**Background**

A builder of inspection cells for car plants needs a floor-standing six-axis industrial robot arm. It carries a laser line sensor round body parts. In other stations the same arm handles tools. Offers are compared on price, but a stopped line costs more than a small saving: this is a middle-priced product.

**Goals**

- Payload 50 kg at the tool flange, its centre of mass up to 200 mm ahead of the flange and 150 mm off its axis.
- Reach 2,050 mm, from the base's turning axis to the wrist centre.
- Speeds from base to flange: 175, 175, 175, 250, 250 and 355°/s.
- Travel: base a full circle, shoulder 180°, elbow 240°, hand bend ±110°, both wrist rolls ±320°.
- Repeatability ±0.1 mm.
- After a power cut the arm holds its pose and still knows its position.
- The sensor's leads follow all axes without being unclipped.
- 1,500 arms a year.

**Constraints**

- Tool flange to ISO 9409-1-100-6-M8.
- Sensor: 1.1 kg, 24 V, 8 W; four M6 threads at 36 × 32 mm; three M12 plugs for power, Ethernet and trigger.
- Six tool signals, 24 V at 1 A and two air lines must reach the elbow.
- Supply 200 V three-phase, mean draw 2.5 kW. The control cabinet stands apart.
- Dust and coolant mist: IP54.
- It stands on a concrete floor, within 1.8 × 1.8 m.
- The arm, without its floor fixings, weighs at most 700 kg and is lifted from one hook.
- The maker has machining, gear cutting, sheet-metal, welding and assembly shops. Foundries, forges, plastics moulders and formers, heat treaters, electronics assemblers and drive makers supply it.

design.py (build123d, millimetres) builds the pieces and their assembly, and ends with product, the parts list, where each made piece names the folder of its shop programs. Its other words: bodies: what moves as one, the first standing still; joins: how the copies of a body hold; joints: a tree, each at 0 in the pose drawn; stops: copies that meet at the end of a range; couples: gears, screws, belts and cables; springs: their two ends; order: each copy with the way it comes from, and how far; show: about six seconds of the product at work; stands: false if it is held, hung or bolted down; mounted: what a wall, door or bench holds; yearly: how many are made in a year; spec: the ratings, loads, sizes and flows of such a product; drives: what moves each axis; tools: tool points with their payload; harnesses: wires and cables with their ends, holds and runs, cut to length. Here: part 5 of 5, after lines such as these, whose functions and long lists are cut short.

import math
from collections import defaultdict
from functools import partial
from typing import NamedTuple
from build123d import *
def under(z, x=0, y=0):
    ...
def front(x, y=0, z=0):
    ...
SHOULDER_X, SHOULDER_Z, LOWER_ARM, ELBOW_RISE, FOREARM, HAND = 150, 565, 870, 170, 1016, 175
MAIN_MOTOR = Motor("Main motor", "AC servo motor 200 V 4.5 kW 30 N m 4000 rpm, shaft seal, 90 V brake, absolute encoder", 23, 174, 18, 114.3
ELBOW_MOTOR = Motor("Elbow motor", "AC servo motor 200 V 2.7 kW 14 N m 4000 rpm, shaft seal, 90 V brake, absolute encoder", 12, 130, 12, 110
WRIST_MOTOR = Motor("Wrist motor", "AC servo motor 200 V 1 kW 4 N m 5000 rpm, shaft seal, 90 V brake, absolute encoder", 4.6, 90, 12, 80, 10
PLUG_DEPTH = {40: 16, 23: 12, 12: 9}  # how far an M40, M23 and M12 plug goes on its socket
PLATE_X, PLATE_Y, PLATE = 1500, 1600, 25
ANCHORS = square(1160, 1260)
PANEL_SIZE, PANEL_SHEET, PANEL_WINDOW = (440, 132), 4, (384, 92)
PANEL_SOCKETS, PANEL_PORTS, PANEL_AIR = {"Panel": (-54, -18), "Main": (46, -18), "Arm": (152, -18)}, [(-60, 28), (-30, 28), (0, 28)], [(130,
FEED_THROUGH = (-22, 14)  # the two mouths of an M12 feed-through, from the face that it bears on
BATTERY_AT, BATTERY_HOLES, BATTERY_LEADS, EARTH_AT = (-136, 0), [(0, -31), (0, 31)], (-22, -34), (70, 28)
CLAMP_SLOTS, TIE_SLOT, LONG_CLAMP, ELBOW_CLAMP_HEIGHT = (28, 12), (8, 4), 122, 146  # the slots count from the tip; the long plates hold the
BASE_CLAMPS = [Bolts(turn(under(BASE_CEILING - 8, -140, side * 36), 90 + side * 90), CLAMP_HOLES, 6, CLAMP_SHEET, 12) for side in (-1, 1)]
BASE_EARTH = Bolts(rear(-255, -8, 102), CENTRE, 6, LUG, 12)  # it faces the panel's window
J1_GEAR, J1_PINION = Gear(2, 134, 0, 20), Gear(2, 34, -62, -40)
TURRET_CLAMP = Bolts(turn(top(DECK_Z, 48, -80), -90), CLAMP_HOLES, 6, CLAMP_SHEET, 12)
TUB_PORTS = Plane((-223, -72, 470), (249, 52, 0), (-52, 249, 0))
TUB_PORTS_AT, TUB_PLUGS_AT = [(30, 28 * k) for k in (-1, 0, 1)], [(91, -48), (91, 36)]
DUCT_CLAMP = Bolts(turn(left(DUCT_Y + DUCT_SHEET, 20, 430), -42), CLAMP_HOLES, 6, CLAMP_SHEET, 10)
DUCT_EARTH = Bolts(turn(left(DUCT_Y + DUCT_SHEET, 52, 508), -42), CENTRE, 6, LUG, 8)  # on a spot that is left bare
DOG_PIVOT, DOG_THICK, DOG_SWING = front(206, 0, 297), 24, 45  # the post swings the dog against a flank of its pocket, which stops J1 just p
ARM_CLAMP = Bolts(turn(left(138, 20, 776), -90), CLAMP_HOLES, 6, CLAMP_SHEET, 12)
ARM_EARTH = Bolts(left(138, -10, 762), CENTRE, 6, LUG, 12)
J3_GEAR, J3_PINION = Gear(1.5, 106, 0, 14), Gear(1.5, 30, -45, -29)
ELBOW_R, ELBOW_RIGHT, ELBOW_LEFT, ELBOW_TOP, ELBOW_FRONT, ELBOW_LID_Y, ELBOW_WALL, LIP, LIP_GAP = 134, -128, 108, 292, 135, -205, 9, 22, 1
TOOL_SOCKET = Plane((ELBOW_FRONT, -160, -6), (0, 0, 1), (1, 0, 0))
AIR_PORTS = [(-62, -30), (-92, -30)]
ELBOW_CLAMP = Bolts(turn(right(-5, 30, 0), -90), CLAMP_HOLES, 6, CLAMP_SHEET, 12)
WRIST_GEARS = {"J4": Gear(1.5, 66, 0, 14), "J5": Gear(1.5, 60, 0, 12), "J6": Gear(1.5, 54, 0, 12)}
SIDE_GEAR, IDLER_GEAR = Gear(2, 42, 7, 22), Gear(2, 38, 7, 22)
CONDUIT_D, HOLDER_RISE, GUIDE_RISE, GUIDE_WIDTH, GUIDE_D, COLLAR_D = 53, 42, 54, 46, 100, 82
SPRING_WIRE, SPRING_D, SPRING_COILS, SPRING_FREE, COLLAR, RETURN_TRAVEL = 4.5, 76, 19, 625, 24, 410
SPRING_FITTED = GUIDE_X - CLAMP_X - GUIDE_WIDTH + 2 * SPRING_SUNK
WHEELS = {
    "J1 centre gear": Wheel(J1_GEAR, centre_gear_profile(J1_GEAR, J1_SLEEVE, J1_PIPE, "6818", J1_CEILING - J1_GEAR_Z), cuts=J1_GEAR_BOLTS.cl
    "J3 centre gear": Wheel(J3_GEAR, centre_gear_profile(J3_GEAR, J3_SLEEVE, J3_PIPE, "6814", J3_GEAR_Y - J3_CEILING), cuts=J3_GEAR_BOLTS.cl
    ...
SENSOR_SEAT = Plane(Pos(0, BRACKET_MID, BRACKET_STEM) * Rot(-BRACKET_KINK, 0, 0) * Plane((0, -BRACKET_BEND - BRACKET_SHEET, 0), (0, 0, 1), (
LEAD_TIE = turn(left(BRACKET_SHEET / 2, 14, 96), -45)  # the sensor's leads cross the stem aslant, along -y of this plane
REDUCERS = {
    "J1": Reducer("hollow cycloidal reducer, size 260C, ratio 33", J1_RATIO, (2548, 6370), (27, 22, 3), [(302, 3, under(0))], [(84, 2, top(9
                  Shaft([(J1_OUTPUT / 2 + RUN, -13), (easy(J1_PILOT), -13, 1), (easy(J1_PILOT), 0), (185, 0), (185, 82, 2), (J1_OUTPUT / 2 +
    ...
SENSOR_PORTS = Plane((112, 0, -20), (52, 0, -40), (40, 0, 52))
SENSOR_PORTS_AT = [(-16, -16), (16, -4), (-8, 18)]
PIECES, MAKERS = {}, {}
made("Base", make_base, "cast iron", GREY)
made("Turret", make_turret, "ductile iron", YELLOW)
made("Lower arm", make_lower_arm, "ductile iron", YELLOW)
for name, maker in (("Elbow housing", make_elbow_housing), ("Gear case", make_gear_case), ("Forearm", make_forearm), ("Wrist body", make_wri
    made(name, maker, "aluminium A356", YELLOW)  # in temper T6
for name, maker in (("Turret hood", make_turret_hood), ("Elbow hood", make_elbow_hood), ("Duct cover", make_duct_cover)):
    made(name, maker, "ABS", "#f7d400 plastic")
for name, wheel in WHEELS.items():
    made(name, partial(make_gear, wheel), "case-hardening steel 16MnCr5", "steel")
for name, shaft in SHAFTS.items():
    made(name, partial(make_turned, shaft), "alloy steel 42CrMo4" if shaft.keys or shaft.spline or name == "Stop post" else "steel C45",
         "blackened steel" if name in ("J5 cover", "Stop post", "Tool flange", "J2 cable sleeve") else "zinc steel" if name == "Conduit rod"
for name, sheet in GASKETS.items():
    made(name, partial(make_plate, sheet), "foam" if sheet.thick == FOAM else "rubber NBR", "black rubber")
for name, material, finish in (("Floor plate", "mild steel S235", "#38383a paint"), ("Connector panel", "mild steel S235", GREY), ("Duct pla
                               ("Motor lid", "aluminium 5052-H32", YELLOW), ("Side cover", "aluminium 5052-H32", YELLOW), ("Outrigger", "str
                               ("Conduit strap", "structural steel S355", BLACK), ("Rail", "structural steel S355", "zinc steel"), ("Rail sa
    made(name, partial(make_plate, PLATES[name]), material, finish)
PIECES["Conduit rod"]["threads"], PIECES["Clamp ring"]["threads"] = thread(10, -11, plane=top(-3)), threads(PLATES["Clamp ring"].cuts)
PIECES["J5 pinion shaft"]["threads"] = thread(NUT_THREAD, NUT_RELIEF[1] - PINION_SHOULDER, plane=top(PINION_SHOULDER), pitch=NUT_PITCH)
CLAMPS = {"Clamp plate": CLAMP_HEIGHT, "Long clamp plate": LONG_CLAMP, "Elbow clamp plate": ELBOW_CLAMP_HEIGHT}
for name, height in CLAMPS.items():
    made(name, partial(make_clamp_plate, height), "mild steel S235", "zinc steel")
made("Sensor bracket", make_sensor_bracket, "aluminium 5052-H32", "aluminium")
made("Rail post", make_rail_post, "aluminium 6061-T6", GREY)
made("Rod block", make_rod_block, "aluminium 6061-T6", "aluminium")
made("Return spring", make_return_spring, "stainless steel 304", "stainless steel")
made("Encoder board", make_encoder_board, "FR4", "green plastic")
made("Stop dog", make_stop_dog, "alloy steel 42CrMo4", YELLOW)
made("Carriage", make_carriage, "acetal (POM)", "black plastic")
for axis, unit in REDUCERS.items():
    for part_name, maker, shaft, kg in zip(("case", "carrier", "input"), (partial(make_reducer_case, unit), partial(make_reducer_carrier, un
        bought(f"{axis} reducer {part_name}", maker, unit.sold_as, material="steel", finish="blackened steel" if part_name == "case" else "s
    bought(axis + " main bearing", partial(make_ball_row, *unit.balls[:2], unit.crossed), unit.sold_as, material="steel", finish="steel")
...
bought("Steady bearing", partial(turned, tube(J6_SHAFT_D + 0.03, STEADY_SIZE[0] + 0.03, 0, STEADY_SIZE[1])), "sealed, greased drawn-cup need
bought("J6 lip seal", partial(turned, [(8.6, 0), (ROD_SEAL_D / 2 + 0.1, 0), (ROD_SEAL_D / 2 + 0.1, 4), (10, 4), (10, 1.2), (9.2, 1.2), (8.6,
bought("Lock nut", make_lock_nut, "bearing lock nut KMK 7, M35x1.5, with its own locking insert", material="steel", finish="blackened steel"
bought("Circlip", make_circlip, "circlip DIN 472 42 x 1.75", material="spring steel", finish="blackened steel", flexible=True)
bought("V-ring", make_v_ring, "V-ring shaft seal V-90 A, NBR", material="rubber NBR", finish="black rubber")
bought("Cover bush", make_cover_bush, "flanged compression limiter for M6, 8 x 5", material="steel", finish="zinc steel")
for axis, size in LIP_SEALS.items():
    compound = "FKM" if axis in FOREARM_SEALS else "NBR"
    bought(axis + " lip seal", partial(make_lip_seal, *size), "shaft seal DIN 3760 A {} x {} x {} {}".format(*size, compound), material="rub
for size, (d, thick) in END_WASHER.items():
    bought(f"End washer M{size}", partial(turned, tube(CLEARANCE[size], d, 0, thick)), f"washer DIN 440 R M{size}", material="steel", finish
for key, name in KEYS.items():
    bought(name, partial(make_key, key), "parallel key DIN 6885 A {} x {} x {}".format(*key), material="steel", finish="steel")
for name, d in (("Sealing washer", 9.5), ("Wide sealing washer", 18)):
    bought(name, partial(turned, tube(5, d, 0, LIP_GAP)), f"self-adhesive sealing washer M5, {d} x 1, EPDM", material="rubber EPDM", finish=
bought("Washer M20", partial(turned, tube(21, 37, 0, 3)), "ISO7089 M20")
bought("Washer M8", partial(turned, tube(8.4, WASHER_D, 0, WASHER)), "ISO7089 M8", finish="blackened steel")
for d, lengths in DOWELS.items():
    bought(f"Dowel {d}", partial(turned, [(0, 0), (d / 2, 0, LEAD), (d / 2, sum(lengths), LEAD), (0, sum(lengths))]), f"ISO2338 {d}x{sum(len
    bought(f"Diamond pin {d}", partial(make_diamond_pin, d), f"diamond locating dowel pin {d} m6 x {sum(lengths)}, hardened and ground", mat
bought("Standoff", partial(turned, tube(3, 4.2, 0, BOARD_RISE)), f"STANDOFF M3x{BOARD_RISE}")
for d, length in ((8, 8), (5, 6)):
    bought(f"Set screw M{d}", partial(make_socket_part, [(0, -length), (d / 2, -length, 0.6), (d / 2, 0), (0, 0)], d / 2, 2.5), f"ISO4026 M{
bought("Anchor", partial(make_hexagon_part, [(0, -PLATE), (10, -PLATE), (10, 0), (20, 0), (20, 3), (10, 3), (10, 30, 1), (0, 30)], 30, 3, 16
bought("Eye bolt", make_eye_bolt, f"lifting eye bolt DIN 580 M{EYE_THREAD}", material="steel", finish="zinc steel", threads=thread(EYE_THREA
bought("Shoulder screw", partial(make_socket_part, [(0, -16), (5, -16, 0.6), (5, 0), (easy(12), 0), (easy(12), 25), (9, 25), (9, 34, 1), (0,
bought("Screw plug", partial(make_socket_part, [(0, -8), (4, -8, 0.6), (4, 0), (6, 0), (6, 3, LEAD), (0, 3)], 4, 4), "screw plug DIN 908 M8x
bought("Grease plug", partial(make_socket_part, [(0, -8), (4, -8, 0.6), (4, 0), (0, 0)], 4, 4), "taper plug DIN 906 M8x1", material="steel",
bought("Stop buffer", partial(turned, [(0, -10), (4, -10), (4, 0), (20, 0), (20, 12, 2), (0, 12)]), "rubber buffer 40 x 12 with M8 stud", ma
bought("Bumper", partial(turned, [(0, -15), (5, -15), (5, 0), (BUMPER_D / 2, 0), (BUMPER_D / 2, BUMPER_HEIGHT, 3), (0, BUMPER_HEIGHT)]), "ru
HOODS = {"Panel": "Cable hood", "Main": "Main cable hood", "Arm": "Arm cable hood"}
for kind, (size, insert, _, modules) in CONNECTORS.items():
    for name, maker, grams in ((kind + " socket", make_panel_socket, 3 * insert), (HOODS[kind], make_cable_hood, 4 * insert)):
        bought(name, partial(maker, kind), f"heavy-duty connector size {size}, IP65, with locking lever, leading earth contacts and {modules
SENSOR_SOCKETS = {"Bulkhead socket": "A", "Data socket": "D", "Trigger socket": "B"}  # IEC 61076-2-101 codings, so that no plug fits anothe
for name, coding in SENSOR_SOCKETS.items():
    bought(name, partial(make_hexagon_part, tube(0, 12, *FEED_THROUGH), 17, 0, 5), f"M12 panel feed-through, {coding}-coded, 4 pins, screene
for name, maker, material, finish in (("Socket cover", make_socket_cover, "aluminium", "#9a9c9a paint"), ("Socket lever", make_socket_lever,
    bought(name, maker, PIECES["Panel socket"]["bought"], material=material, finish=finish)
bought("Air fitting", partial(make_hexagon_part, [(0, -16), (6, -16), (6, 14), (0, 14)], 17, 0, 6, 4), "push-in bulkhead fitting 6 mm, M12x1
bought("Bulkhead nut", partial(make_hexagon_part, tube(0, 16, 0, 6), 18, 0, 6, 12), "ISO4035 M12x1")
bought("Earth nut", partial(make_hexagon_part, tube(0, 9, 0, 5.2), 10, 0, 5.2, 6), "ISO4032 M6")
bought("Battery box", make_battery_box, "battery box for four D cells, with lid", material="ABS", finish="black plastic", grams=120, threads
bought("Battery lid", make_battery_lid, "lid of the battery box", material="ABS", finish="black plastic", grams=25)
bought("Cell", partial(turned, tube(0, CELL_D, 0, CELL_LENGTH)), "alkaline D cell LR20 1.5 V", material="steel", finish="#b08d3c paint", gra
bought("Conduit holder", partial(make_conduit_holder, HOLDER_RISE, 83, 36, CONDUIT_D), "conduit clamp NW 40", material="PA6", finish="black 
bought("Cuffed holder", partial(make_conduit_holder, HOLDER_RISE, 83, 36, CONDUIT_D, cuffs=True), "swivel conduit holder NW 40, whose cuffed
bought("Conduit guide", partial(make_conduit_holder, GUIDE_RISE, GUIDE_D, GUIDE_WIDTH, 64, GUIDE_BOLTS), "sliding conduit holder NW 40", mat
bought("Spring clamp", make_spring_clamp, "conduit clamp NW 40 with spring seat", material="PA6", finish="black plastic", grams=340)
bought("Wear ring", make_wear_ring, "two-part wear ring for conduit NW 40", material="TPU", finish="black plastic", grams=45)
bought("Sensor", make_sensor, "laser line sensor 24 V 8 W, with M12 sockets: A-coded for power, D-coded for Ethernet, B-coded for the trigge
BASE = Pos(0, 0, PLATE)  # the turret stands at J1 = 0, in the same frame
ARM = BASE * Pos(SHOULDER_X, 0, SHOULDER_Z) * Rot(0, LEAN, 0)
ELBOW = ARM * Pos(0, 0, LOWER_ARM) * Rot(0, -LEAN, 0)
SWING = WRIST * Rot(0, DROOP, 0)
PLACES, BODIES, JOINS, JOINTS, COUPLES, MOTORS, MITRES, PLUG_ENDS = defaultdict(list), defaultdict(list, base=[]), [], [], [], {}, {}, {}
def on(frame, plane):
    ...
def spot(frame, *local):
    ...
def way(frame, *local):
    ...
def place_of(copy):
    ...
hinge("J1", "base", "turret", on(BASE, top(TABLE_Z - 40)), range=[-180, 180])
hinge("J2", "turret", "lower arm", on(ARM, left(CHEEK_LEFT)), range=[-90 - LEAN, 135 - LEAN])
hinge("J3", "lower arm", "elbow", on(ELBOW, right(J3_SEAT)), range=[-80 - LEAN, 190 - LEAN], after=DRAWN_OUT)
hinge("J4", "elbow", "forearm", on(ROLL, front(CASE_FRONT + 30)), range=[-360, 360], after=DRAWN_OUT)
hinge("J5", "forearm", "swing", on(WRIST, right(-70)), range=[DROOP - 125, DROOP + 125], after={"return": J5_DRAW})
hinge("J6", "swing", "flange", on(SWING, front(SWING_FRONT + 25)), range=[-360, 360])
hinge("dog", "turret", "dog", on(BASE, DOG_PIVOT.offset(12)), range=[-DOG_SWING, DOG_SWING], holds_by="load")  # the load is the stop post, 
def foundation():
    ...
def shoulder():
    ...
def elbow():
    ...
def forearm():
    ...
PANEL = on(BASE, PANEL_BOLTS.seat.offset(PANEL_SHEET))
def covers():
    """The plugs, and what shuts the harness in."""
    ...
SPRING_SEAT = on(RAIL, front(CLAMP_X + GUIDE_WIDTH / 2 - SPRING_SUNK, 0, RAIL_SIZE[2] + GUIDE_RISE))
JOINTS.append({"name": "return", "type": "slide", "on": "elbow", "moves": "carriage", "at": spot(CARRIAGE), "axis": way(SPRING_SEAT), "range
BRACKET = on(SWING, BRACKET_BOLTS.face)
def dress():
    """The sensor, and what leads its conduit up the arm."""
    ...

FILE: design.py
ORDER = [*foundation(), *shoulder(), *elbow(), *forearm(), *covers(), *dress()]

# ---------------------------------------------------------------- wiring; inside the castings
# The cabinet is left out. It holds the six-axis amplifier and the two-channel stop circuit, which cuts the motors' and the brakes' supplies.
# 200 V, three phases for each motor, from the amplifier: J1 and J2 30 A (75 peak) at the first power socket; J3 14 A (40), J4 to J6 5 A (15) at the second.
# Earth goes to a screw of its own on panel, base, duct plate and lower arm, and to each motor, whose bare flange earths the turret or the elbow.
# 90 V from the brake outputs, 0.5 A a brake, in the same sockets and plugs; springs close the brakes without it.
# 5 V, 0.9 A, from the axis card, at the signal socket; the encoder board hands it to each encoder with its data pair and 6 V from the four cells, behind a slow 100 mA fuse and 100 ohm, which hold the inrush to 62 mA.
# 24 V, 1 A, and six tool signals pass from the signal socket over the board to the socket on the elbow; two air lines go with them.
# 24 V, 0.35 A, data and trigger for the sensor enter at three M12 feed-throughs, each of another coding, and go on from three more on the turret in the conduit; no end of a harness is soldered.
# The encoder pairs' drain wires meet on the board's screen net, which a standoff earths to the panel and two pins hand on to the signal cable's screen.
# Each joint's ties are closed with it at mid-travel, so J1 twists its bundles 180 degrees each way on 260 mm of its axis, and J3 135 on 270.
# These bundles hold no jacketed multicore: only loose fine-stranded wires and single screened pairs, which bear 740 degrees a metre or more, and the two soft hoses.

ENCODER_NETS = {axis: ["+5V", "0V", "VBAT", "0V", axis + "_DA", axis + "_DB", "SCREEN"] for axis in REDUCERS}
TOOL_NETS = ["+24V", "24V_RET", "RI1", "RI2", "RI3", "RO1", "RO2", "RO3"]
SIGNAL_NETS = ["+5V", "0V", "+5V", "0V", *[net for nets in ENCODER_NETS.values() for net in nets[4:6]], *TOOL_NETS, "SCREEN", "SCREEN"]
BATTERY_NETS = ["BAT", "0V"]
SENSOR_NETS = [["S24V", "LASER_ON", "S0V", "LASER_RET"], ["TXP", "RXP", "TXN", "RXN"], ["TRIG_A", "BUSY_A", "TRIG_B", "BUSY_B"]]  # IEC 61076-2-101: supply on pins 1 and 3; pairs on 1 and 3, 2 and 4
SENSOR_PAIRS = (1, 3), (2, 4)
NET_AMPS = defaultdict(lambda: 0.02, {"+5V": 0.15, "0V": 0.15, "+24V": 1, "24V_RET": 1, "S24V": 0.35, "S0V": 0.35})
PAIR = "1x2x0.08 screened 100-ohm twisted-pair robot cable"
CONDUIT_CABLES = ["4x0.25 screened robot cable", "2x2x0.25 Cat5e screened twisted-pair robot cable", "2x2x0.25 screened twisted-pair robot cable"]
CORE_COLOURS = ["brown", "white", "blue", "black", "grey", "pink", "violet", "red"]
MOTOR_WIRES = {"J1": (10, 30), "J2": (10, 30), "J3": (2.5, 14), "J4": (0.75, 5), "J5": (0.75, 5), "J6": (0.75, 5)}  # mm2, amps


def copy_at(piece, place):
    """The copy of a piece that sits nearest to a place."""
    return f"{piece}-{1 + min(range(len(PLACES[piece])), key=lambda k: (PLACES[piece][k].position - place.position).length)}"


def end(piece, place, z, by, **more):
    """A cable's end on the z axis of a part, leaving it on that side."""
    return {"on": copy_at(piece, place), "by": by, "at": spot(place, 0, 0, z), "out": way(place, 0, 0, math.copysign(1, z)), **more}


def module(k, count, rows=1):
    """Where the contacts of a socket's module lie; k counts modules from the frame's middle."""
    columns = math.ceil(count / rows)
    return [(14.7 * k + 9 * ((n % rows + 0.5) / rows - 0.5), 27 * ((n // rows + 0.5) / columns - 0.5)) for n in range(count)]


MAIN_EARTHS, MAIN_BRAKES = module(-0.5, 3), module(1.5, 4, 2)
MAIN_PINS = [*module(-1.5, 3), MAIN_EARTHS[0], *MAIN_BRAKES[:2], *module(0.5, 3), MAIN_EARTHS[2], *MAIN_BRAKES[2:], (35, 0), (-35, 0)]  # the last are the frame's earth terminals
ARM_PINS = [*module(-1, 8, 2), *module(0, 8, 2), *module(1, 8, 2), (25, 0), (-25, 0)]
SIGNAL_PINS = [*module(-0.5, 16, 3), *module(0.5, 10, 3)]


def contacts(kind, place, pins):
    """The back of a panel socket."""
    return end(kind + " socket", place, -12, "ferrule", pins={str(k): spot(place, *at, -12) for k, at in enumerate(pins, 1)})


def earth(seat, *out, screw="Screw M6x12"):
    """A ring terminal under the screw that stands on a seat."""
    return {"on": copy_at(screw, seat), "by": "ring M6", "at": spot(seat), "out": way(seat, *out), "row": way(seat)}


def tie(frame, clamp, d):
    """A bundle of diameter d tied to the back of a clamp plate's tongue."""
    place, piece = on(frame, clamp.face), "Long clamp plate" if clamp in BASE_CLAMPS else "Elbow clamp plate" if clamp is ELBOW_CLAMP else "Clamp plate"
    return {"tie": copy_at(piece, place), "at": spot(place, 0, -d / 2, CLAMPS[piece] - sum(CLAMP_SLOTS) / 2), "along": way(place, *((0, 0, 1) if clamp is ELBOW_CLAMP else (1, 0, 0)))}


def sensor_plugs(name, place, points, z, host=None):
    """The plugs of the sensor's power, data and trigger."""
    return {f"{name}{k}": end(host or piece, place * Pos(*at), z, "M12 4", keyed=coding + "-coded") for k, ((piece, coding), at) in enumerate(zip(SENSOR_SOCKETS.items(), points))}


def led(frame, *points):
    return [spot(frame, *point) for point in points]


def sleeved(*via):
    return {"via": list(via), "cover": "braid"}


def motor_lines(axes):
    """Ends, wires and encoder pairs of some motors, from the socket "power" and from the board."""
    ends, wires, cables = {}, [], []
    for k, axis in enumerate(axes):
        size, amps = MOTOR_WIRES[axis]
        leads = [(f"{axis}_{phase}", size, colour, amps) for phase, colour in zip("UVW", ("red", "white", "black"))] + [("PE", size, "green-yellow", 0), (axis + "_BKP", 0.5, "brown", 0.5), (axis + "_BKM", 0.5, "blue", 0.5)]
        ends |= {axis + "P": PLUG_ENDS[axis + "P"], axis + "E": PLUG_ENDS[axis + "E"], axis + "B": {"board": "Encoder board-1", "ref": axis, "keyed": "by marker sleeves"}}
        wires += [[net, f"power.{6 * k + pin}", f"{axis}P.{pin}", f"{mm2} mm2 {colour} PTFE flex", current] for pin, (net, mm2, colour, current) in enumerate(leads, 1)]
        wires += loose_wires(axis + "B", axis + "E", ENCODER_NETS[axis][:4])
        cables.append(cable(PAIR, axis + "B", axis + "E", ENCODER_NETS[axis], (5, 6, 7)))
    return ends, wires, cables


def loose_wires(start, finish, nets):
    """Low-voltage wires, insulated for the motor wires that they lie among."""
    return [[net, f"{start}.{pin}", f"{finish}.{pin}", f"0.25 mm2 {colour} PTFE flex 600 V", NET_AMPS[net]] for pin, (net, colour) in enumerate(zip(nets, CORE_COLOURS), 1)]


def cable(kind, start, finish, nets, pins):
    cores = [(nets[pin - 1], str(pin), CORE_COLOURS[pin - 1]) for pin in pins]
    return {"kind": kind, "from": start, "to": finish, "cores": [[net, pin, pin, "screen" if net == "SCREEN" else colour, NET_AMPS[net]] for net, pin, colour in cores]}


SIGNAL_SOCKET, MAIN_SOCKET, ARM_SOCKET = (PANEL * Pos(*at) for at in PANEL_SOCKETS.values())
LAST_PLUG = PLUG_ENDS["J6E"]["drawn"]  # the harnesses are drawn in before the panel shuts the base; their service loops let it stand 170 off while it is plugged
BOARD_LOOP = led(BASE, (-215, -150, 85), (-160, -135, 60), (-205, -80, 22))


def turret_harness():
    ends, wires, cables = motor_lines(["J1", "J2"])
    ends |= {"power": contacts("Main", MAIN_SOCKET, MAIN_PINS), "earth": earth(on(PANEL, under(-PANEL_SHEET, *EARTH_AT)), 1, 0, 0), "bond": earth(on(BASE, BASE_EARTH.face), 0, 1, 0)}
    ends |= sensor_plugs("in", PANEL, PANEL_PORTS, FEED_THROUGH[0]) | sensor_plugs("out", on(BASE, TUB_PORTS), TUB_PORTS_AT, FEED_THROUGH[0])
    wires += [["PE", "power.13", "earth.1", "10 mm2 green-yellow PTFE flex"], ["PE", "power.14", "bond.1", "10 mm2 green-yellow PTFE flex"], *loose_wires("in0", "out0", SENSOR_NETS[0])]
    cables += [cable(PAIR, f"in{k}", f"out{k}", SENSOR_NETS[k], pins) for k in (1, 2) for pins in SENSOR_PAIRS]
    runs = [["power", 110, "earth"], ["power", 225, *led(BASE, (-225, 18, 100), (-195, 0, 80), (-225, -12, 66)), "bond"],
            sleeved("power", 380, *led(BASE, (-220, 50, 105), (-185, -10, 110), (-195, -85, 95), (-232, -90, 50), (-210, -35, 26)), "base"), *[sleeved(name, 350, *BOARD_LOOP, "base") for name in ("J1B", "J2B")],
            *[sleeved(f"in{k}", 270, *led(BASE, (-205, y + 5, 62), (-215, y + 55, 45), (-255, y + 35, 16), (-220, -24, 12)), "base") for k, (y, _) in enumerate(PANEL_PORTS)],
            sleeved("base", 565, *led(BASE, (-60, -20, 30), (-6, -16, 75), (6, -14, 175), (14, -4, 260), (16, -2, 335), (24, -32, 374)), "turret"),
            sleeved("turret", 270, *led(BASE, (45, -160, 372), (62, -225, 385), (64, -228, 435)), "J1P"), sleeved("turret", 345, *led(BASE, (30, -170, 392), (22, -225, 450), (34, -205, 540)), "J1E"),
            sleeved("turret", 290, *led(BASE, (60, -155, 372), (95, -230, 380), (112, -248, 425)), "J2P"), sleeved("turret", 255, *led(BASE, (60, -170, 390), (85, -238, 450)), "J2E"),
            *[sleeved("turret", 420 - 8 * k, *led(BASE, (28, -170, 386), (-18, -234, 420 - 12 * k), (-95, -249, 452 - 18 * k), (-160, -203, 480 - 25 * k)), f"out{k}") for k in range(3)]]  # close round the J1 motor, clear of the hood
    return {"name": "Turret", "after": LAST_PLUG, "ends": ends, "holds": {"base": tie(BASE, BASE_CLAMPS[0], 22), "turret": tie(BASE, TURRET_CLAMP, 22)}, "runs": runs, "wires": wires, "cables": cables}


def arm_harness():
    axes = ["J3", "J4", "J5", "J6"]
    ends, wires, cables = motor_lines(axes)
    ends |= {"power": contacts("Arm", ARM_SOCKET, ARM_PINS), "bond": earth(on(ARM, ARM_EARTH.face), 0, -1, 0), "plate": earth(on(BASE, DUCT_EARTH.face), -1, 0, 0, screw="Screw M6x8"),
             "signals": {"board": "Encoder board-1", "ref": "J7"}, "tool": contacts("Panel", on(ELBOW, TOOL_SOCKET), module(-0.5, 8, 2))}
    wires += [["PE", "power.25", "bond.1", "2.5 mm2 green-yellow PTFE flex"], ["PE", "power.26", "plate.1", "2.5 mm2 green-yellow PTFE flex"], *loose_wires("signals", "tool", TOOL_NETS)]
    for k, (inlet, outlet) in enumerate(zip(PANEL_AIR, AIR_PORTS)):
        ends |= {f"air{k}": end("Air fitting", PANEL * Pos(*inlet), -16, "fitting"), f"port{k}": end("Air fitting", on(ELBOW, front(ELBOW_FRONT, *outlet)), -16, "fitting")}
        cables.append({"kind": "PU hose 6x4", "d": 6, "from": f"air{k}", "to": f"port{k}"})
    holds = {name: tie(frame, clamp, 21) for name, frame, clamp in (("base", BASE, BASE_CLAMPS[1]), ("duct", BASE, DUCT_CLAMP), ("arm", ARM, ARM_CLAMP), ("elbow", ELBOW, ELBOW_CLAMP))}
    bend, loop = [(24, -168, 16), (30, -160, 52), (20, -105, 66)], [(-160, 145), (-165, 95), (-222, 68), (-205, 28)]
    runs = [sleeved("power", 375, *led(BASE, *[(*at, z) for at, z in zip(loop, (95, 80, 55, 32))]), "base"), *[sleeved(axis + "B", 370, *BOARD_LOOP, "base") for axis in axes], sleeved("signals", 365, *led(BASE, (-205, -130, 55), (-135, -125, 35), (-140, -75, 14), (-205, -45, 10), (-200, 12, 14)), "base"),
            *[[f"air{k}", 350 + 15 * k, *led(BASE, *[(*at, 22 + 10 * k) for at in loop]), "base"] for k in range(2)],
            sleeved("base", 800, *led(BASE, (-65, 20, 30), (-14, 16, 75), (-10, 14, 175), (-14, 4, 260), (-14, 2, 335), (-25, 45, 372), (-70, 150, 366), (-62, 215, 368), (-25, 248, 398)), "duct"), ["duct", 85, "plate"],
            sleeved("duct", 1060, *led(BASE, (100, 252, 505), (150, 230, 555)), *led(ARM, (0, 175, 0), (0, 150, 80), (10, 145, 250), (15, 160, 500), (10, 168, 700)), "arm"),
            sleeved("arm", 425, *led(ARM, (4, 182, 830), (0, 150, 872), (0, 60, 870), (0, -20, 870)), "elbow"), ["arm", 70, *led(ARM, (-8, 160, 803)), "bond"],
            ["elbow", 80, "J3P"], ["elbow", 130, "J3E"],
            sleeved("elbow", 260, *led(ELBOW, *bend, (-30, -72, 62)), "J4P"), sleeved("elbow", 230, *led(ELBOW, *bend[:2], (0, -125, 66), (-42, -98, 66)), "J4E"),
            *[sleeved("elbow", length, *led(ELBOW, *bend, (-18, -58, 66), (-44, -20, 92), (-54, y, 150)), name) for name, y, length in (("J5P", -22, 370), ("J5E", -32, 385), ("J6P", 18, 410), ("J6E", 4, 400))],
            ["elbow", 120, "tool"], ["elbow", 240, *led(ELBOW, (32, -176, -14), (64, -165, -30), (70, -85, -30)), "port0"], ["elbow", 205, *led(ELBOW, (36, -178, -10), (70, -160, -24), (76, -112, -30)), "port1"]]
    return {"name": "Arm", "after": LAST_PLUG, "ends": ends, "holds": holds, "runs": runs, "wires": wires, "cables": cables}


def panel_harnesses():
    leads = PANEL * Pos(*BATTERY_AT) * Pos(*BATTERY_LEADS, -PANEL_SHEET - 1)
    return [{"name": "Signals", "after": "Battery box-1", "ends": {"socket": contacts("Panel", SIGNAL_SOCKET, SIGNAL_PINS), "board": {"board": "Encoder board-1", "ref": "J8"}}, "runs": [{"via": ["socket", 85, "board"], "cover": "twisted"}],
             "wires": [[net, f"socket.{pin}", f"board.{pin}", f"0.25 mm2 {CORE_COLOURS[(pin - 1) % 8]}", 0.5] for pin, net in enumerate(SIGNAL_NETS, 1)]},
            {"name": "Battery", "after": "Battery box-1", "ends": {"box": {"on": "Battery box-1", "by": "lead", "at": spot(leads), "out": way(leads, 0, 0, -1)}, "board": {"board": "Encoder board-1", "ref": "J9"}}, "runs": [["box", 42, "board"]],
             "wires": [[net, f"box.{pin}", f"board.{pin}", f"0.25 mm2 {colour}", 0.01] for pin, (net, colour) in enumerate(zip(BATTERY_NETS, ("red", "black")), 1)]}]


def conduit_harness():
    """The sensor's cables. Their conduit turns in the cuffed holders; the wrist draws it forward through the guide, and the spring takes the slack back behind the elbow.
    It ends on the J6 reducer's case; the loop of the bare leads beyond it winds round the sensor's bracket as J6 turns."""
    ports = on(on(BRACKET, SENSOR_SEAT), SENSOR_PORTS)
    holders = {"turret": "Conduit holder-1", "low": "Conduit holder-2", "high": "Cuffed holder-1", "wrist": "Cuffed holder-2"}
    ends = sensor_plugs("in", on(BASE, TUB_PORTS), TUB_PORTS_AT, FEED_THROUGH[1]) | sensor_plugs("out", ports, SENSOR_PORTS_AT, PLUG_DEPTH[12], "Sensor")
    holds = {name: {"by": copy, "at": spot(place_of(copy), 0, 0, HOLDER_RISE), "along": way(place_of(copy), 0, 1, 0)} for name, copy in holders.items()}
    holds["carriage"] = {"by": "Spring clamp-1", "at": spot(SPRING_SEAT, 0, 0, 17), "along": way(SPRING_SEAT)}
    holds["stem"] = {"tie": "Sensor bracket-1", "at": spot(on(BRACKET, LEAD_TIE), 0, 0, 8), "along": way(on(BRACKET, LEAD_TIE), 0, -1, 0)}
    spans = [["turret", 905, *led(BASE, (-140, 315, 455), (-55, 370, 430), (32, 430, 460), (78, 410, 544), (72, 320, 636)), "low"], ["low", 511, "high"],
             ["high", 850, *led(BASE, (-406, 260, 1208), (-539, 234, 1270), (-656, 193, 1350), (-723, 126, 1463), (-697, 43, 1578), (-643, 11, 1618)), spot(SPRING_SEAT, 0, 0, -28), "carriage"],
             ["carriage", 1382, *led(ELBOW, *[(x, 5, 376) for x in (115, 330, 405)], (556, 20, 396), (700, 67, 379), (835, 121, 328), (958, 167, 252), (1074, 192, 155)), "wrist"]]
    runs = [*[[f"in{k}", 420, *led(BASE, (-228, 90, 490 - 22 * k), (-295, 220, 462), (-280, 295, 462)), "turret"] for k in range(3)], *[{"via": via, "cover": "conduit 40"} for via in spans],
            ["wrist", 620, *led(SWING, (190, 190, 90), (260, 190, 70), (235, 90, 30)), "stem"], *[["stem", 235, *led(BRACKET, (-15, 40, 135), (-10, 105, 170), (0, 145, 212)), f"out{k}"] for k in range(3)]]
    return {"name": "Conduit", "ends": ends, "holds": holds, "runs": runs, "cables": [cable(kind, f"in{k}", f"out{k}", SENSOR_NETS[k], sum(SENSOR_PAIRS, ())) for k, kind in enumerate(CONDUIT_CABLES)]}


def supply_cable(name, connector, kind, d, amps, y):
    """One of the cables that lie on the floor on their way to the cabinet."""
    hood = end(HOODS[connector], PANEL * Pos(*PANEL_SOCKETS[connector]), 101, "heavy-duty", amps=amps, keyed="by size")
    ends = {"robot": {**hood, "on": copy_at(connector + " socket", PANEL), "drawn": hood["on"]}, "cabinet": {"by": "open", "at": [-PLATE_X / 2 - 200, y, d / 2], "out": [1, 0, 0]}}
    return {"name": name, "ends": ends, "runs": [["robot", 565, [-PLATE_X / 2 + 40, y, PLATE + d / 2 + 2], "cabinet"]], "cables": [{"kind": kind, "d": d, "from": "cabinet", "to": "robot"}]}


HARNESSES = [turret_harness(), arm_harness(), *panel_harnesses(), conduit_harness(), supply_cable("Signal cable", "Panel", "12x2x0.75 screened twisted-pair cable", 16, 10, -20),
             supply_cable("Main power cable", "Main", "9x10 + 4x0.75 cable", 28, 40, 30), supply_cable("Arm power cable", "Arm", "25x2.5 cable", 24, 16, 80)]

def copies(piece):
    shape = MAKERS[piece]()
    return [place * shape for place in PLACES[piece]]


if __name__ == "__main__":
    assembly = Compound(children=[
        *copies("Base"),  # Base
        *copies("Turret"),  # Turret
        *copies("Lower arm"),  # Lower arm
        *copies("Elbow housing"),  # Elbow housing
        *copies("Gear case"),  # Gear case
        *copies("Forearm"),  # Forearm
        *copies("Wrist body"),  # Wrist body
        *copies("Swing housing"),  # Swing housing
        *copies("Turret hood"),  # Turret hood
        *copies("Elbow hood"),  # Elbow hood
        *copies("Duct cover"),  # Duct cover
        *copies("J1 centre gear"),  # J1 centre gear
        *copies("J3 centre gear"),  # J3 centre gear
        *copies("J1 pinion"),  # J1 pinion
        *copies("J3 pinion"),  # J3 pinion
        *copies("J4 pinion"),  # J4 pinion
        *copies("J5 pinion"),  # J5 pinion
        *copies("J6 pinion"),  # J6 pinion
        *copies("J4 gear"),  # J4 gear
        *copies("J5 gear"),  # J5 gear
        *copies("J6 gear"),  # J6 gear
        *copies("Side gear"),  # Side gear
        *copies("Idler gear"),  # Idler gear
        *copies("J1 cable pipe"),  # J1 cable pipe
        *copies("J3 cable pipe"),  # J3 cable pipe
        *copies("J2 cable sleeve"),  # J2 cable sleeve
        *copies("J5 pinion shaft"),  # J5 pinion shaft
        *copies("J5 drive tube"),  # J5 drive tube
        *copies("J6 drive shaft"),  # J6 drive shaft
        *copies("Bevel shaft"),  # Bevel shaft
        *copies("Trunnion"),  # Trunnion
        *copies("Inner spacer"),  # Inner spacer
        *copies("Outer spacer"),  # Outer spacer
        *copies("Tool flange"),  # Tool flange
        *copies("J5 cover"),  # J5 cover
        *copies("Stop post"),  # Stop post
        *copies("Conduit rod"),  # Conduit rod
        *copies("Turret hood gasket"),  # Turret hood gasket
        *copies("Duct cover gasket"),  # Duct cover gasket
        *copies("Motor lid gasket"),  # Motor lid gasket
        *copies("Elbow hood gasket"),  # Elbow hood gasket
        *copies("Panel gasket"),  # Panel gasket
        *copies("Duct plate gasket"),  # Duct plate gasket
        *copies("Neck cover gasket"),  # Neck cover gasket
        *copies("Arm lid gasket"),  # Arm lid gasket
        *copies("Floor plate"),  # Floor plate
        *copies("Connector panel"),  # Connector panel
        *copies("Duct plate"),  # Duct plate
        *copies("Arm lid"),  # Arm lid
        *copies("Neck cover"),  # Neck cover
        *copies("Motor lid"),  # Motor lid
        *copies("Side cover"),  # Side cover
        *copies("Stop dog"),  # Stop dog
        *copies("Outrigger"),  # Outrigger
        *copies("Conduit strap"),  # Conduit strap
        *copies("Rail"),  # Rail
        *copies("Rail saddle"),  # Rail saddle
        *copies("Clamp ring"),  # Clamp ring
        *copies("Clamp plate"),  # Clamp plate
        *copies("Long clamp plate"),  # Long clamp plate
        *copies("Elbow clamp plate"),  # Elbow clamp plate
        *copies("Sensor bracket"),  # Sensor bracket
        *copies("Rail post"),  # Rail post
        *copies("Carriage"),  # Carriage
        *copies("Rod block"),  # Rod block
        *copies("Return spring"),  # Return spring
        *copies("Encoder board"),  # Encoder board
        *copies("J1 reducer case"),  # J1 reducer case
        *copies("J1 reducer carrier"),  # J1 reducer carrier
        *copies("J1 reducer input"),  # J1 reducer input
        *copies("J1 main bearing"),  # J1 main bearing
        *copies("J2 reducer case"),  # J2 reducer case
        *copies("J2 reducer carrier"),  # J2 reducer carrier
        *copies("J2 reducer input"),  # J2 reducer input
        *copies("J2 main bearing"),  # J2 main bearing
        *copies("J3 reducer case"),  # J3 reducer case
        *copies("J3 reducer carrier"),  # J3 reducer carrier
        *copies("J3 reducer input"),  # J3 reducer input
        *copies("J3 main bearing"),  # J3 main bearing
        *copies("J4 reducer case"),  # J4 reducer case
        *copies("J4 reducer carrier"),  # J4 reducer carrier
        *copies("J4 reducer input"),  # J4 reducer input
        *copies("J4 main bearing"),  # J4 main bearing
        *copies("J5 reducer case"),  # J5 reducer case
        *copies("J5 reducer carrier"),  # J5 reducer carrier
        *copies("J5 reducer input"),  # J5 reducer input
        *copies("J5 main bearing"),  # J5 main bearing
        *copies("J5 input bearing"),  # J5 input bearing
        *copies("J6 reducer case"),  # J6 reducer case
        *copies("J6 reducer carrier"),  # J6 reducer carrier
        *copies("J6 reducer input"),  # J6 reducer input
        *copies("J6 main bearing"),  # J6 main bearing
        *copies("J6 input bearing"),  # J6 input bearing
        *copies("Main motor stator"),  # Main motor stator
        *copies("Main motor rotor"),  # Main motor rotor
        *copies("Main motor bearing"),  # Main motor bearing
        *copies("Main motor brake"),  # Main motor brake
        *copies("Main motor encoder"),  # Main motor encoder
        *copies("Elbow motor stator"),  # Elbow motor stator
        *copies("Elbow motor rotor"),  # Elbow motor rotor
        *copies("Elbow motor bearing"),  # Elbow motor bearing
        *copies("Elbow motor brake"),  # Elbow motor brake
        *copies("Elbow motor encoder"),  # Elbow motor encoder
        *copies("Wrist motor stator"),  # Wrist motor stator
        *copies("Wrist motor rotor"),  # Wrist motor rotor
        *copies("Wrist motor bearing"),  # Wrist motor bearing
        *copies("Wrist motor brake"),  # Wrist motor brake
        *copies("Wrist motor encoder"),  # Wrist motor encoder
        *copies("Plug M40"),  # Plug M40
        *copies("Plug M23"),  # Plug M23
        *copies("Plug M12"),  # Plug M12
        *copies("J5 mitre gear"),  # J5 mitre gear
        *copies("J5 mitre pinion"),  # J5 mitre pinion
        *copies("J6 mitre gear"),  # J6 mitre gear
        *copies("Bearing 6818 inner"),  # Bearing 6818 inner
        *copies("Bearing 6818 outer"),  # Bearing 6818 outer
        *copies("Bearing 6814 inner"),  # Bearing 6814 inner
        *copies("Bearing 6814 outer"),  # Bearing 6814 outer
        *copies("Bearing 6808 inner"),  # Bearing 6808 inner
        *copies("Bearing 6808 outer"),  # Bearing 6808 outer
        *copies("Bearing 6805 inner"),  # Bearing 6805 inner
        *copies("Bearing 6805 outer"),  # Bearing 6805 outer
        *copies("Bearing 7007 inner"),  # Bearing 7007 inner
        *copies("Bearing 7007 outer"),  # Bearing 7007 outer
        *copies("Bearing 7004 inner"),  # Bearing 7004 inner
        *copies("Bearing 7004 outer"),  # Bearing 7004 outer
        *copies("Pilot bearing"),  # Pilot bearing
        *copies("Needle bearing"),  # Needle bearing
        *copies("Steady bearing"),  # Steady bearing
        *copies("J6 lip seal"),  # J6 lip seal
        *copies("Lock nut"),  # Lock nut
        *copies("Circlip"),  # Circlip
        *copies("V-ring"),  # V-ring
        *copies("Cover bush"),  # Cover bush
        *copies("J1 lip seal"),  # J1 lip seal
        *copies("J3 lip seal"),  # J3 lip seal
        *copies("J5 lip seal"),  # J5 lip seal
        *copies("Forearm lip seal"),  # Forearm lip seal
        *copies("Wrist lip seal"),  # Wrist lip seal
        *copies("End washer M5"),  # End washer M5
        *copies("End washer M6"),  # End washer M6
        *copies("End washer M8"),  # End washer M8
        *copies("End washer M12"),  # End washer M12
        *copies("Key 10"),  # Key 10
        *copies("Key 6"),  # Key 6
        *copies("Key 5"),  # Key 5
        *copies("Short key 5"),  # Short key 5
        *copies("Sealing washer"),  # Sealing washer
        *copies("Wide sealing washer"),  # Wide sealing washer
        *copies("Washer M20"),  # Washer M20
        *copies("Washer M8"),  # Washer M8
        *copies("Dowel 8"),  # Dowel 8
        *copies("Diamond pin 8"),  # Diamond pin 8
        *copies("Dowel 12"),  # Dowel 12
        *copies("Diamond pin 12"),  # Diamond pin 12
        *copies("Standoff"),  # Standoff
        *copies("Set screw M8"),  # Set screw M8
        *copies("Set screw M5"),  # Set screw M5
        *copies("Anchor"),  # Anchor
        *copies("Eye bolt"),  # Eye bolt
        *copies("Shoulder screw"),  # Shoulder screw
        *copies("Screw plug"),  # Screw plug
        *copies("Grease plug"),  # Grease plug
        *copies("Stop buffer"),  # Stop buffer
        *copies("Bumper"),  # Bumper
        *copies("Panel socket"),  # Panel socket
        *copies("Cable hood"),  # Cable hood
        *copies("Main socket"),  # Main socket
        *copies("Main cable hood"),  # Main cable hood
        *copies("Arm socket"),  # Arm socket
        *copies("Arm cable hood"),  # Arm cable hood
        *copies("Bulkhead socket"),  # Bulkhead socket
        *copies("Data socket"),  # Data socket
        *copies("Trigger socket"),  # Trigger socket
        *copies("Socket cover"),  # Socket cover
        *copies("Socket lever"),  # Socket lever
        *copies("Air fitting"),  # Air fitting
        *copies("Bulkhead nut"),  # Bulkhead nut
        *copies("Earth nut"),  # Earth nut
        *copies("Battery box"),  # Battery box
        *copies("Battery lid"),  # Battery lid
        *copies("Cell"),  # Cell
        *copies("Conduit holder"),  # Conduit holder
        *copies("Cuffed holder"),  # Cuffed holder
        *copies("Conduit guide"),  # Conduit guide
        *copies("Spring clamp"),  # Spring clamp
        *copies("Wear ring"),  # Wear ring
        *copies("Sensor"),  # Sensor
        *copies("O-ring 302x3"),  # O-ring 302x3
        *copies("O-ring 84x2"),  # O-ring 84x2
        *copies("Screw M6x20"),  # Screw M6x20
        *copies("Screw M12x85"),  # Screw M12x85
        *copies("Screw M16x60"),  # Screw M16x60
        *copies("Screw M6x12"),  # Screw M6x12
        *copies("Bolt M20x55"),  # Bolt M20x55
        *copies("Screw M8x100"),  # Screw M8x100
        *copies("O-ring 116x2"),  # O-ring 116x2
        *copies("Screw M12x25"),  # Screw M12x25
        *copies("Screw M12x35"),  # Screw M12x35
        *copies("O-ring 295x3"),  # O-ring 295x3
        *copies("O-ring 160x3"),  # O-ring 160x3
        *copies("O-ring 14x2"),  # O-ring 14x2
        *copies("Screw M10x30"),  # Screw M10x30
        *copies("Screw M12x70"),  # Screw M12x70
        *copies("Screw M16x40"),  # Screw M16x40
        *copies("O-ring 211x3"),  # O-ring 211x3
        *copies("O-ring 64x2"),  # O-ring 64x2
        *copies("Screw M5x16"),  # Screw M5x16
        *copies("Screw M10x35"),  # Screw M10x35
        *copies("Screw M6x16"),  # Screw M6x16
        *copies("O-ring 112x2"),  # O-ring 112x2
        *copies("Screw M8x20"),  # Screw M8x20
        *copies("Screw M8x25"),  # Screw M8x25
        *copies("Screw M4x12"),  # Screw M4x12
        *copies("Button screw M5x8"),  # Button screw M5x8
        *copies("O-ring 70x1.5"),  # O-ring 70x1.5
        *copies("O-ring 63x1.5"),  # O-ring 63x1.5
        *copies("Shim 30x36"),  # Shim 30x36
        *copies("Screw M5x10"),  # Screw M5x10
        *copies("Shim 14x20"),  # Shim 14x20
        *copies("Shim 50x62"),  # Shim 50x62
        *copies("Screw M5x35"),  # Screw M5x35
        *copies("Shim 35x42"),  # Shim 35x42
        *copies("O-ring 129x2"),  # O-ring 129x2
        *copies("O-ring 93x1.5"),  # O-ring 93x1.5
        *copies("O-ring 100x2"),  # O-ring 100x2
        *copies("Screw M8x65"),  # Screw M8x65
        *copies("Screw M8x30"),  # Screw M8x30
        *copies("Screw M6x45"),  # Screw M6x45
        *copies("O-ring 146x2.5"),  # O-ring 146x2.5
        *copies("Screw M8x55"),  # Screw M8x55
        *copies("O-ring 82x1.5"),  # O-ring 82x1.5
        *copies("Screw M6x40"),  # Screw M6x40
        *copies("Screw M6x22"),  # Screw M6x22
        *copies("Screw M6x30"),  # Screw M6x30
        *copies("Screw M8x50"),  # Screw M8x50
        *copies("Screw M8x45"),  # Screw M8x45
        *copies("Screw M6x10"),  # Screw M6x10
        *copies("Screw M6x8"),  # Screw M6x8
        *copies("Screw M3x8"),  # Screw M3x8
        *copies("Screw M4x8"),  # Screw M4x8
        *copies("Screw M6x14"),  # Screw M6x14
        *copies("Button screw M6x14"),  # Button screw M6x14
        *copies("Button screw M6x12"),  # Button screw M6x12
        *copies("Button screw M5x12"),  # Button screw M5x12
        *copies("Button screw M6x16"),  # Button screw M6x16
        *copies("Screw M6x55"),  # Screw M6x55
        *copies("Screw M6x60"),  # Screw M6x60
        *copies("Screw M6x6"),  # Screw M6x6
        *copies("Screw M8x16"),  # Screw M8x16
        *copies("Button screw M8x65"),  # Button screw M8x65
    ])

# ---------------------------------------------------------------- the product

REDUCER_EFFICIENCY, MESH_EFFICIENCY = 0.8, 0.98
MOTOR_TORQUES = {MAIN_MOTOR: (30, 75), ELBOW_MOTOR: (14, 40), WRIST_MOTOR: (4, 12)}  # rated and peak, N m


def drive(axis, m, speed, gear=None, meshes=1, **more):
    """What the motor gives through its gears, or what the reducer bears, to which the amplifier then limits the current."""
    ratio = REDUCERS[axis].ratio * (gear.teeth / WHEELS[axis + " pinion"].gear.teeth if gear else 1) * (IDLER_GEAR.teeth / SIDE_GEAR.teeth if axis == "J6" else 1)
    rated, peak = (min(round(torque * ratio * REDUCER_EFFICIENCY * MESH_EFFICIENCY ** meshes), borne) for torque, borne in zip(MOTOR_TORQUES[m], REDUCERS[axis].torques))
    return {"joint": axis, "by": MOTORS[axis], "rated": rated, "peak": peak, "speed": speed, "brake": True, **more}


product = {
    "name": "Six-axis industrial robot arm, 50 kg, with line sensor",
    "yearly": 1500,
    "pieces": PIECES,
    "bodies": dict(BODIES),
    "joins": JOINS,
    "joints": JOINTS,
    "couples": COUPLES,
    "stops": [{"joint": "dog", "at": side * DOG_SWING, "between": ["Stop dog-1", "Turret-1"]} for side in (-1, 1)] + [{"joint": "return", "at": at, "between": ["Carriage-1", screw]} for at, screw in ((0, "Screw M6x6-1"), (RETURN_TRAVEL, "Screw M6x6-3"))],
    "springs": [{"copy": "Return spring-1", "from": ["carriage", spot(SPRING_SEAT)], "to": ["elbow", spot(SPRING_SEAT, 0, 0, SPRING_FITTED)]}],
    "drives": [drive("J1", MAIN_MOTOR, 175, J1_GEAR), drive("J2", MAIN_MOTOR, 175, meshes=0), drive("J3", ELBOW_MOTOR, 175, J3_GEAR), drive("J4", WRIST_MOTOR, 250, WRIST_GEARS["J4"]),
               drive("J5", WRIST_MOTOR, 250, WRIST_GEARS["J5"], 2, **{"with": "J4"}), drive("J6", WRIST_MOTOR, 355, WRIST_GEARS["J6"], 4, **{"with": "J5"})],  # the J6 motor turns with J4 as well
    "tools": [{"on": "Tool flange-1", "at": spot(SWING, HAND, 0, 0), "payload_kg": 50}],
    "harnesses": HARNESSES,
    "order": ORDER,
    "stands": False,
    "mounted": ["Floor plate-1", *[f"Anchor-{k + 1}" for k in range(len(ANCHORS))]],
    "spec": {"grams": 1000 * (560 + 470 + 10), "volts": 200, "watts": 2500, "ip": 54, "mates": [["Tool flange-1", "PCD 100"]],  # grams: the arm; the floor plate, and sensor with conduit, both estimated
             "loads": [{"on": "Tool flange-1", "newtons": 490, "way": [0, 0, -1], "at": spot(SWING, HAND, 0, 0)}]},
    "show": [{"move": {"J1": -35, "J2": 55, "J3": 30, "J5": -3, "J6": 30}, "seconds": 1.3}, {"move": {"J1": 35, "J6": -30}, "seconds": 1.5, "steady": True},
             {"move": {"J1": 10, "J2": 30, "J3": 35, "J4": -60, "J5": 30, "J6": 330, "return": 60}, "seconds": 2}, {"move": {"J1": 0, "J2": 0, "J3": 0, "J4": 0, "J5": 0, "J6": 0, "return": 0}, "seconds": 1.8}]}
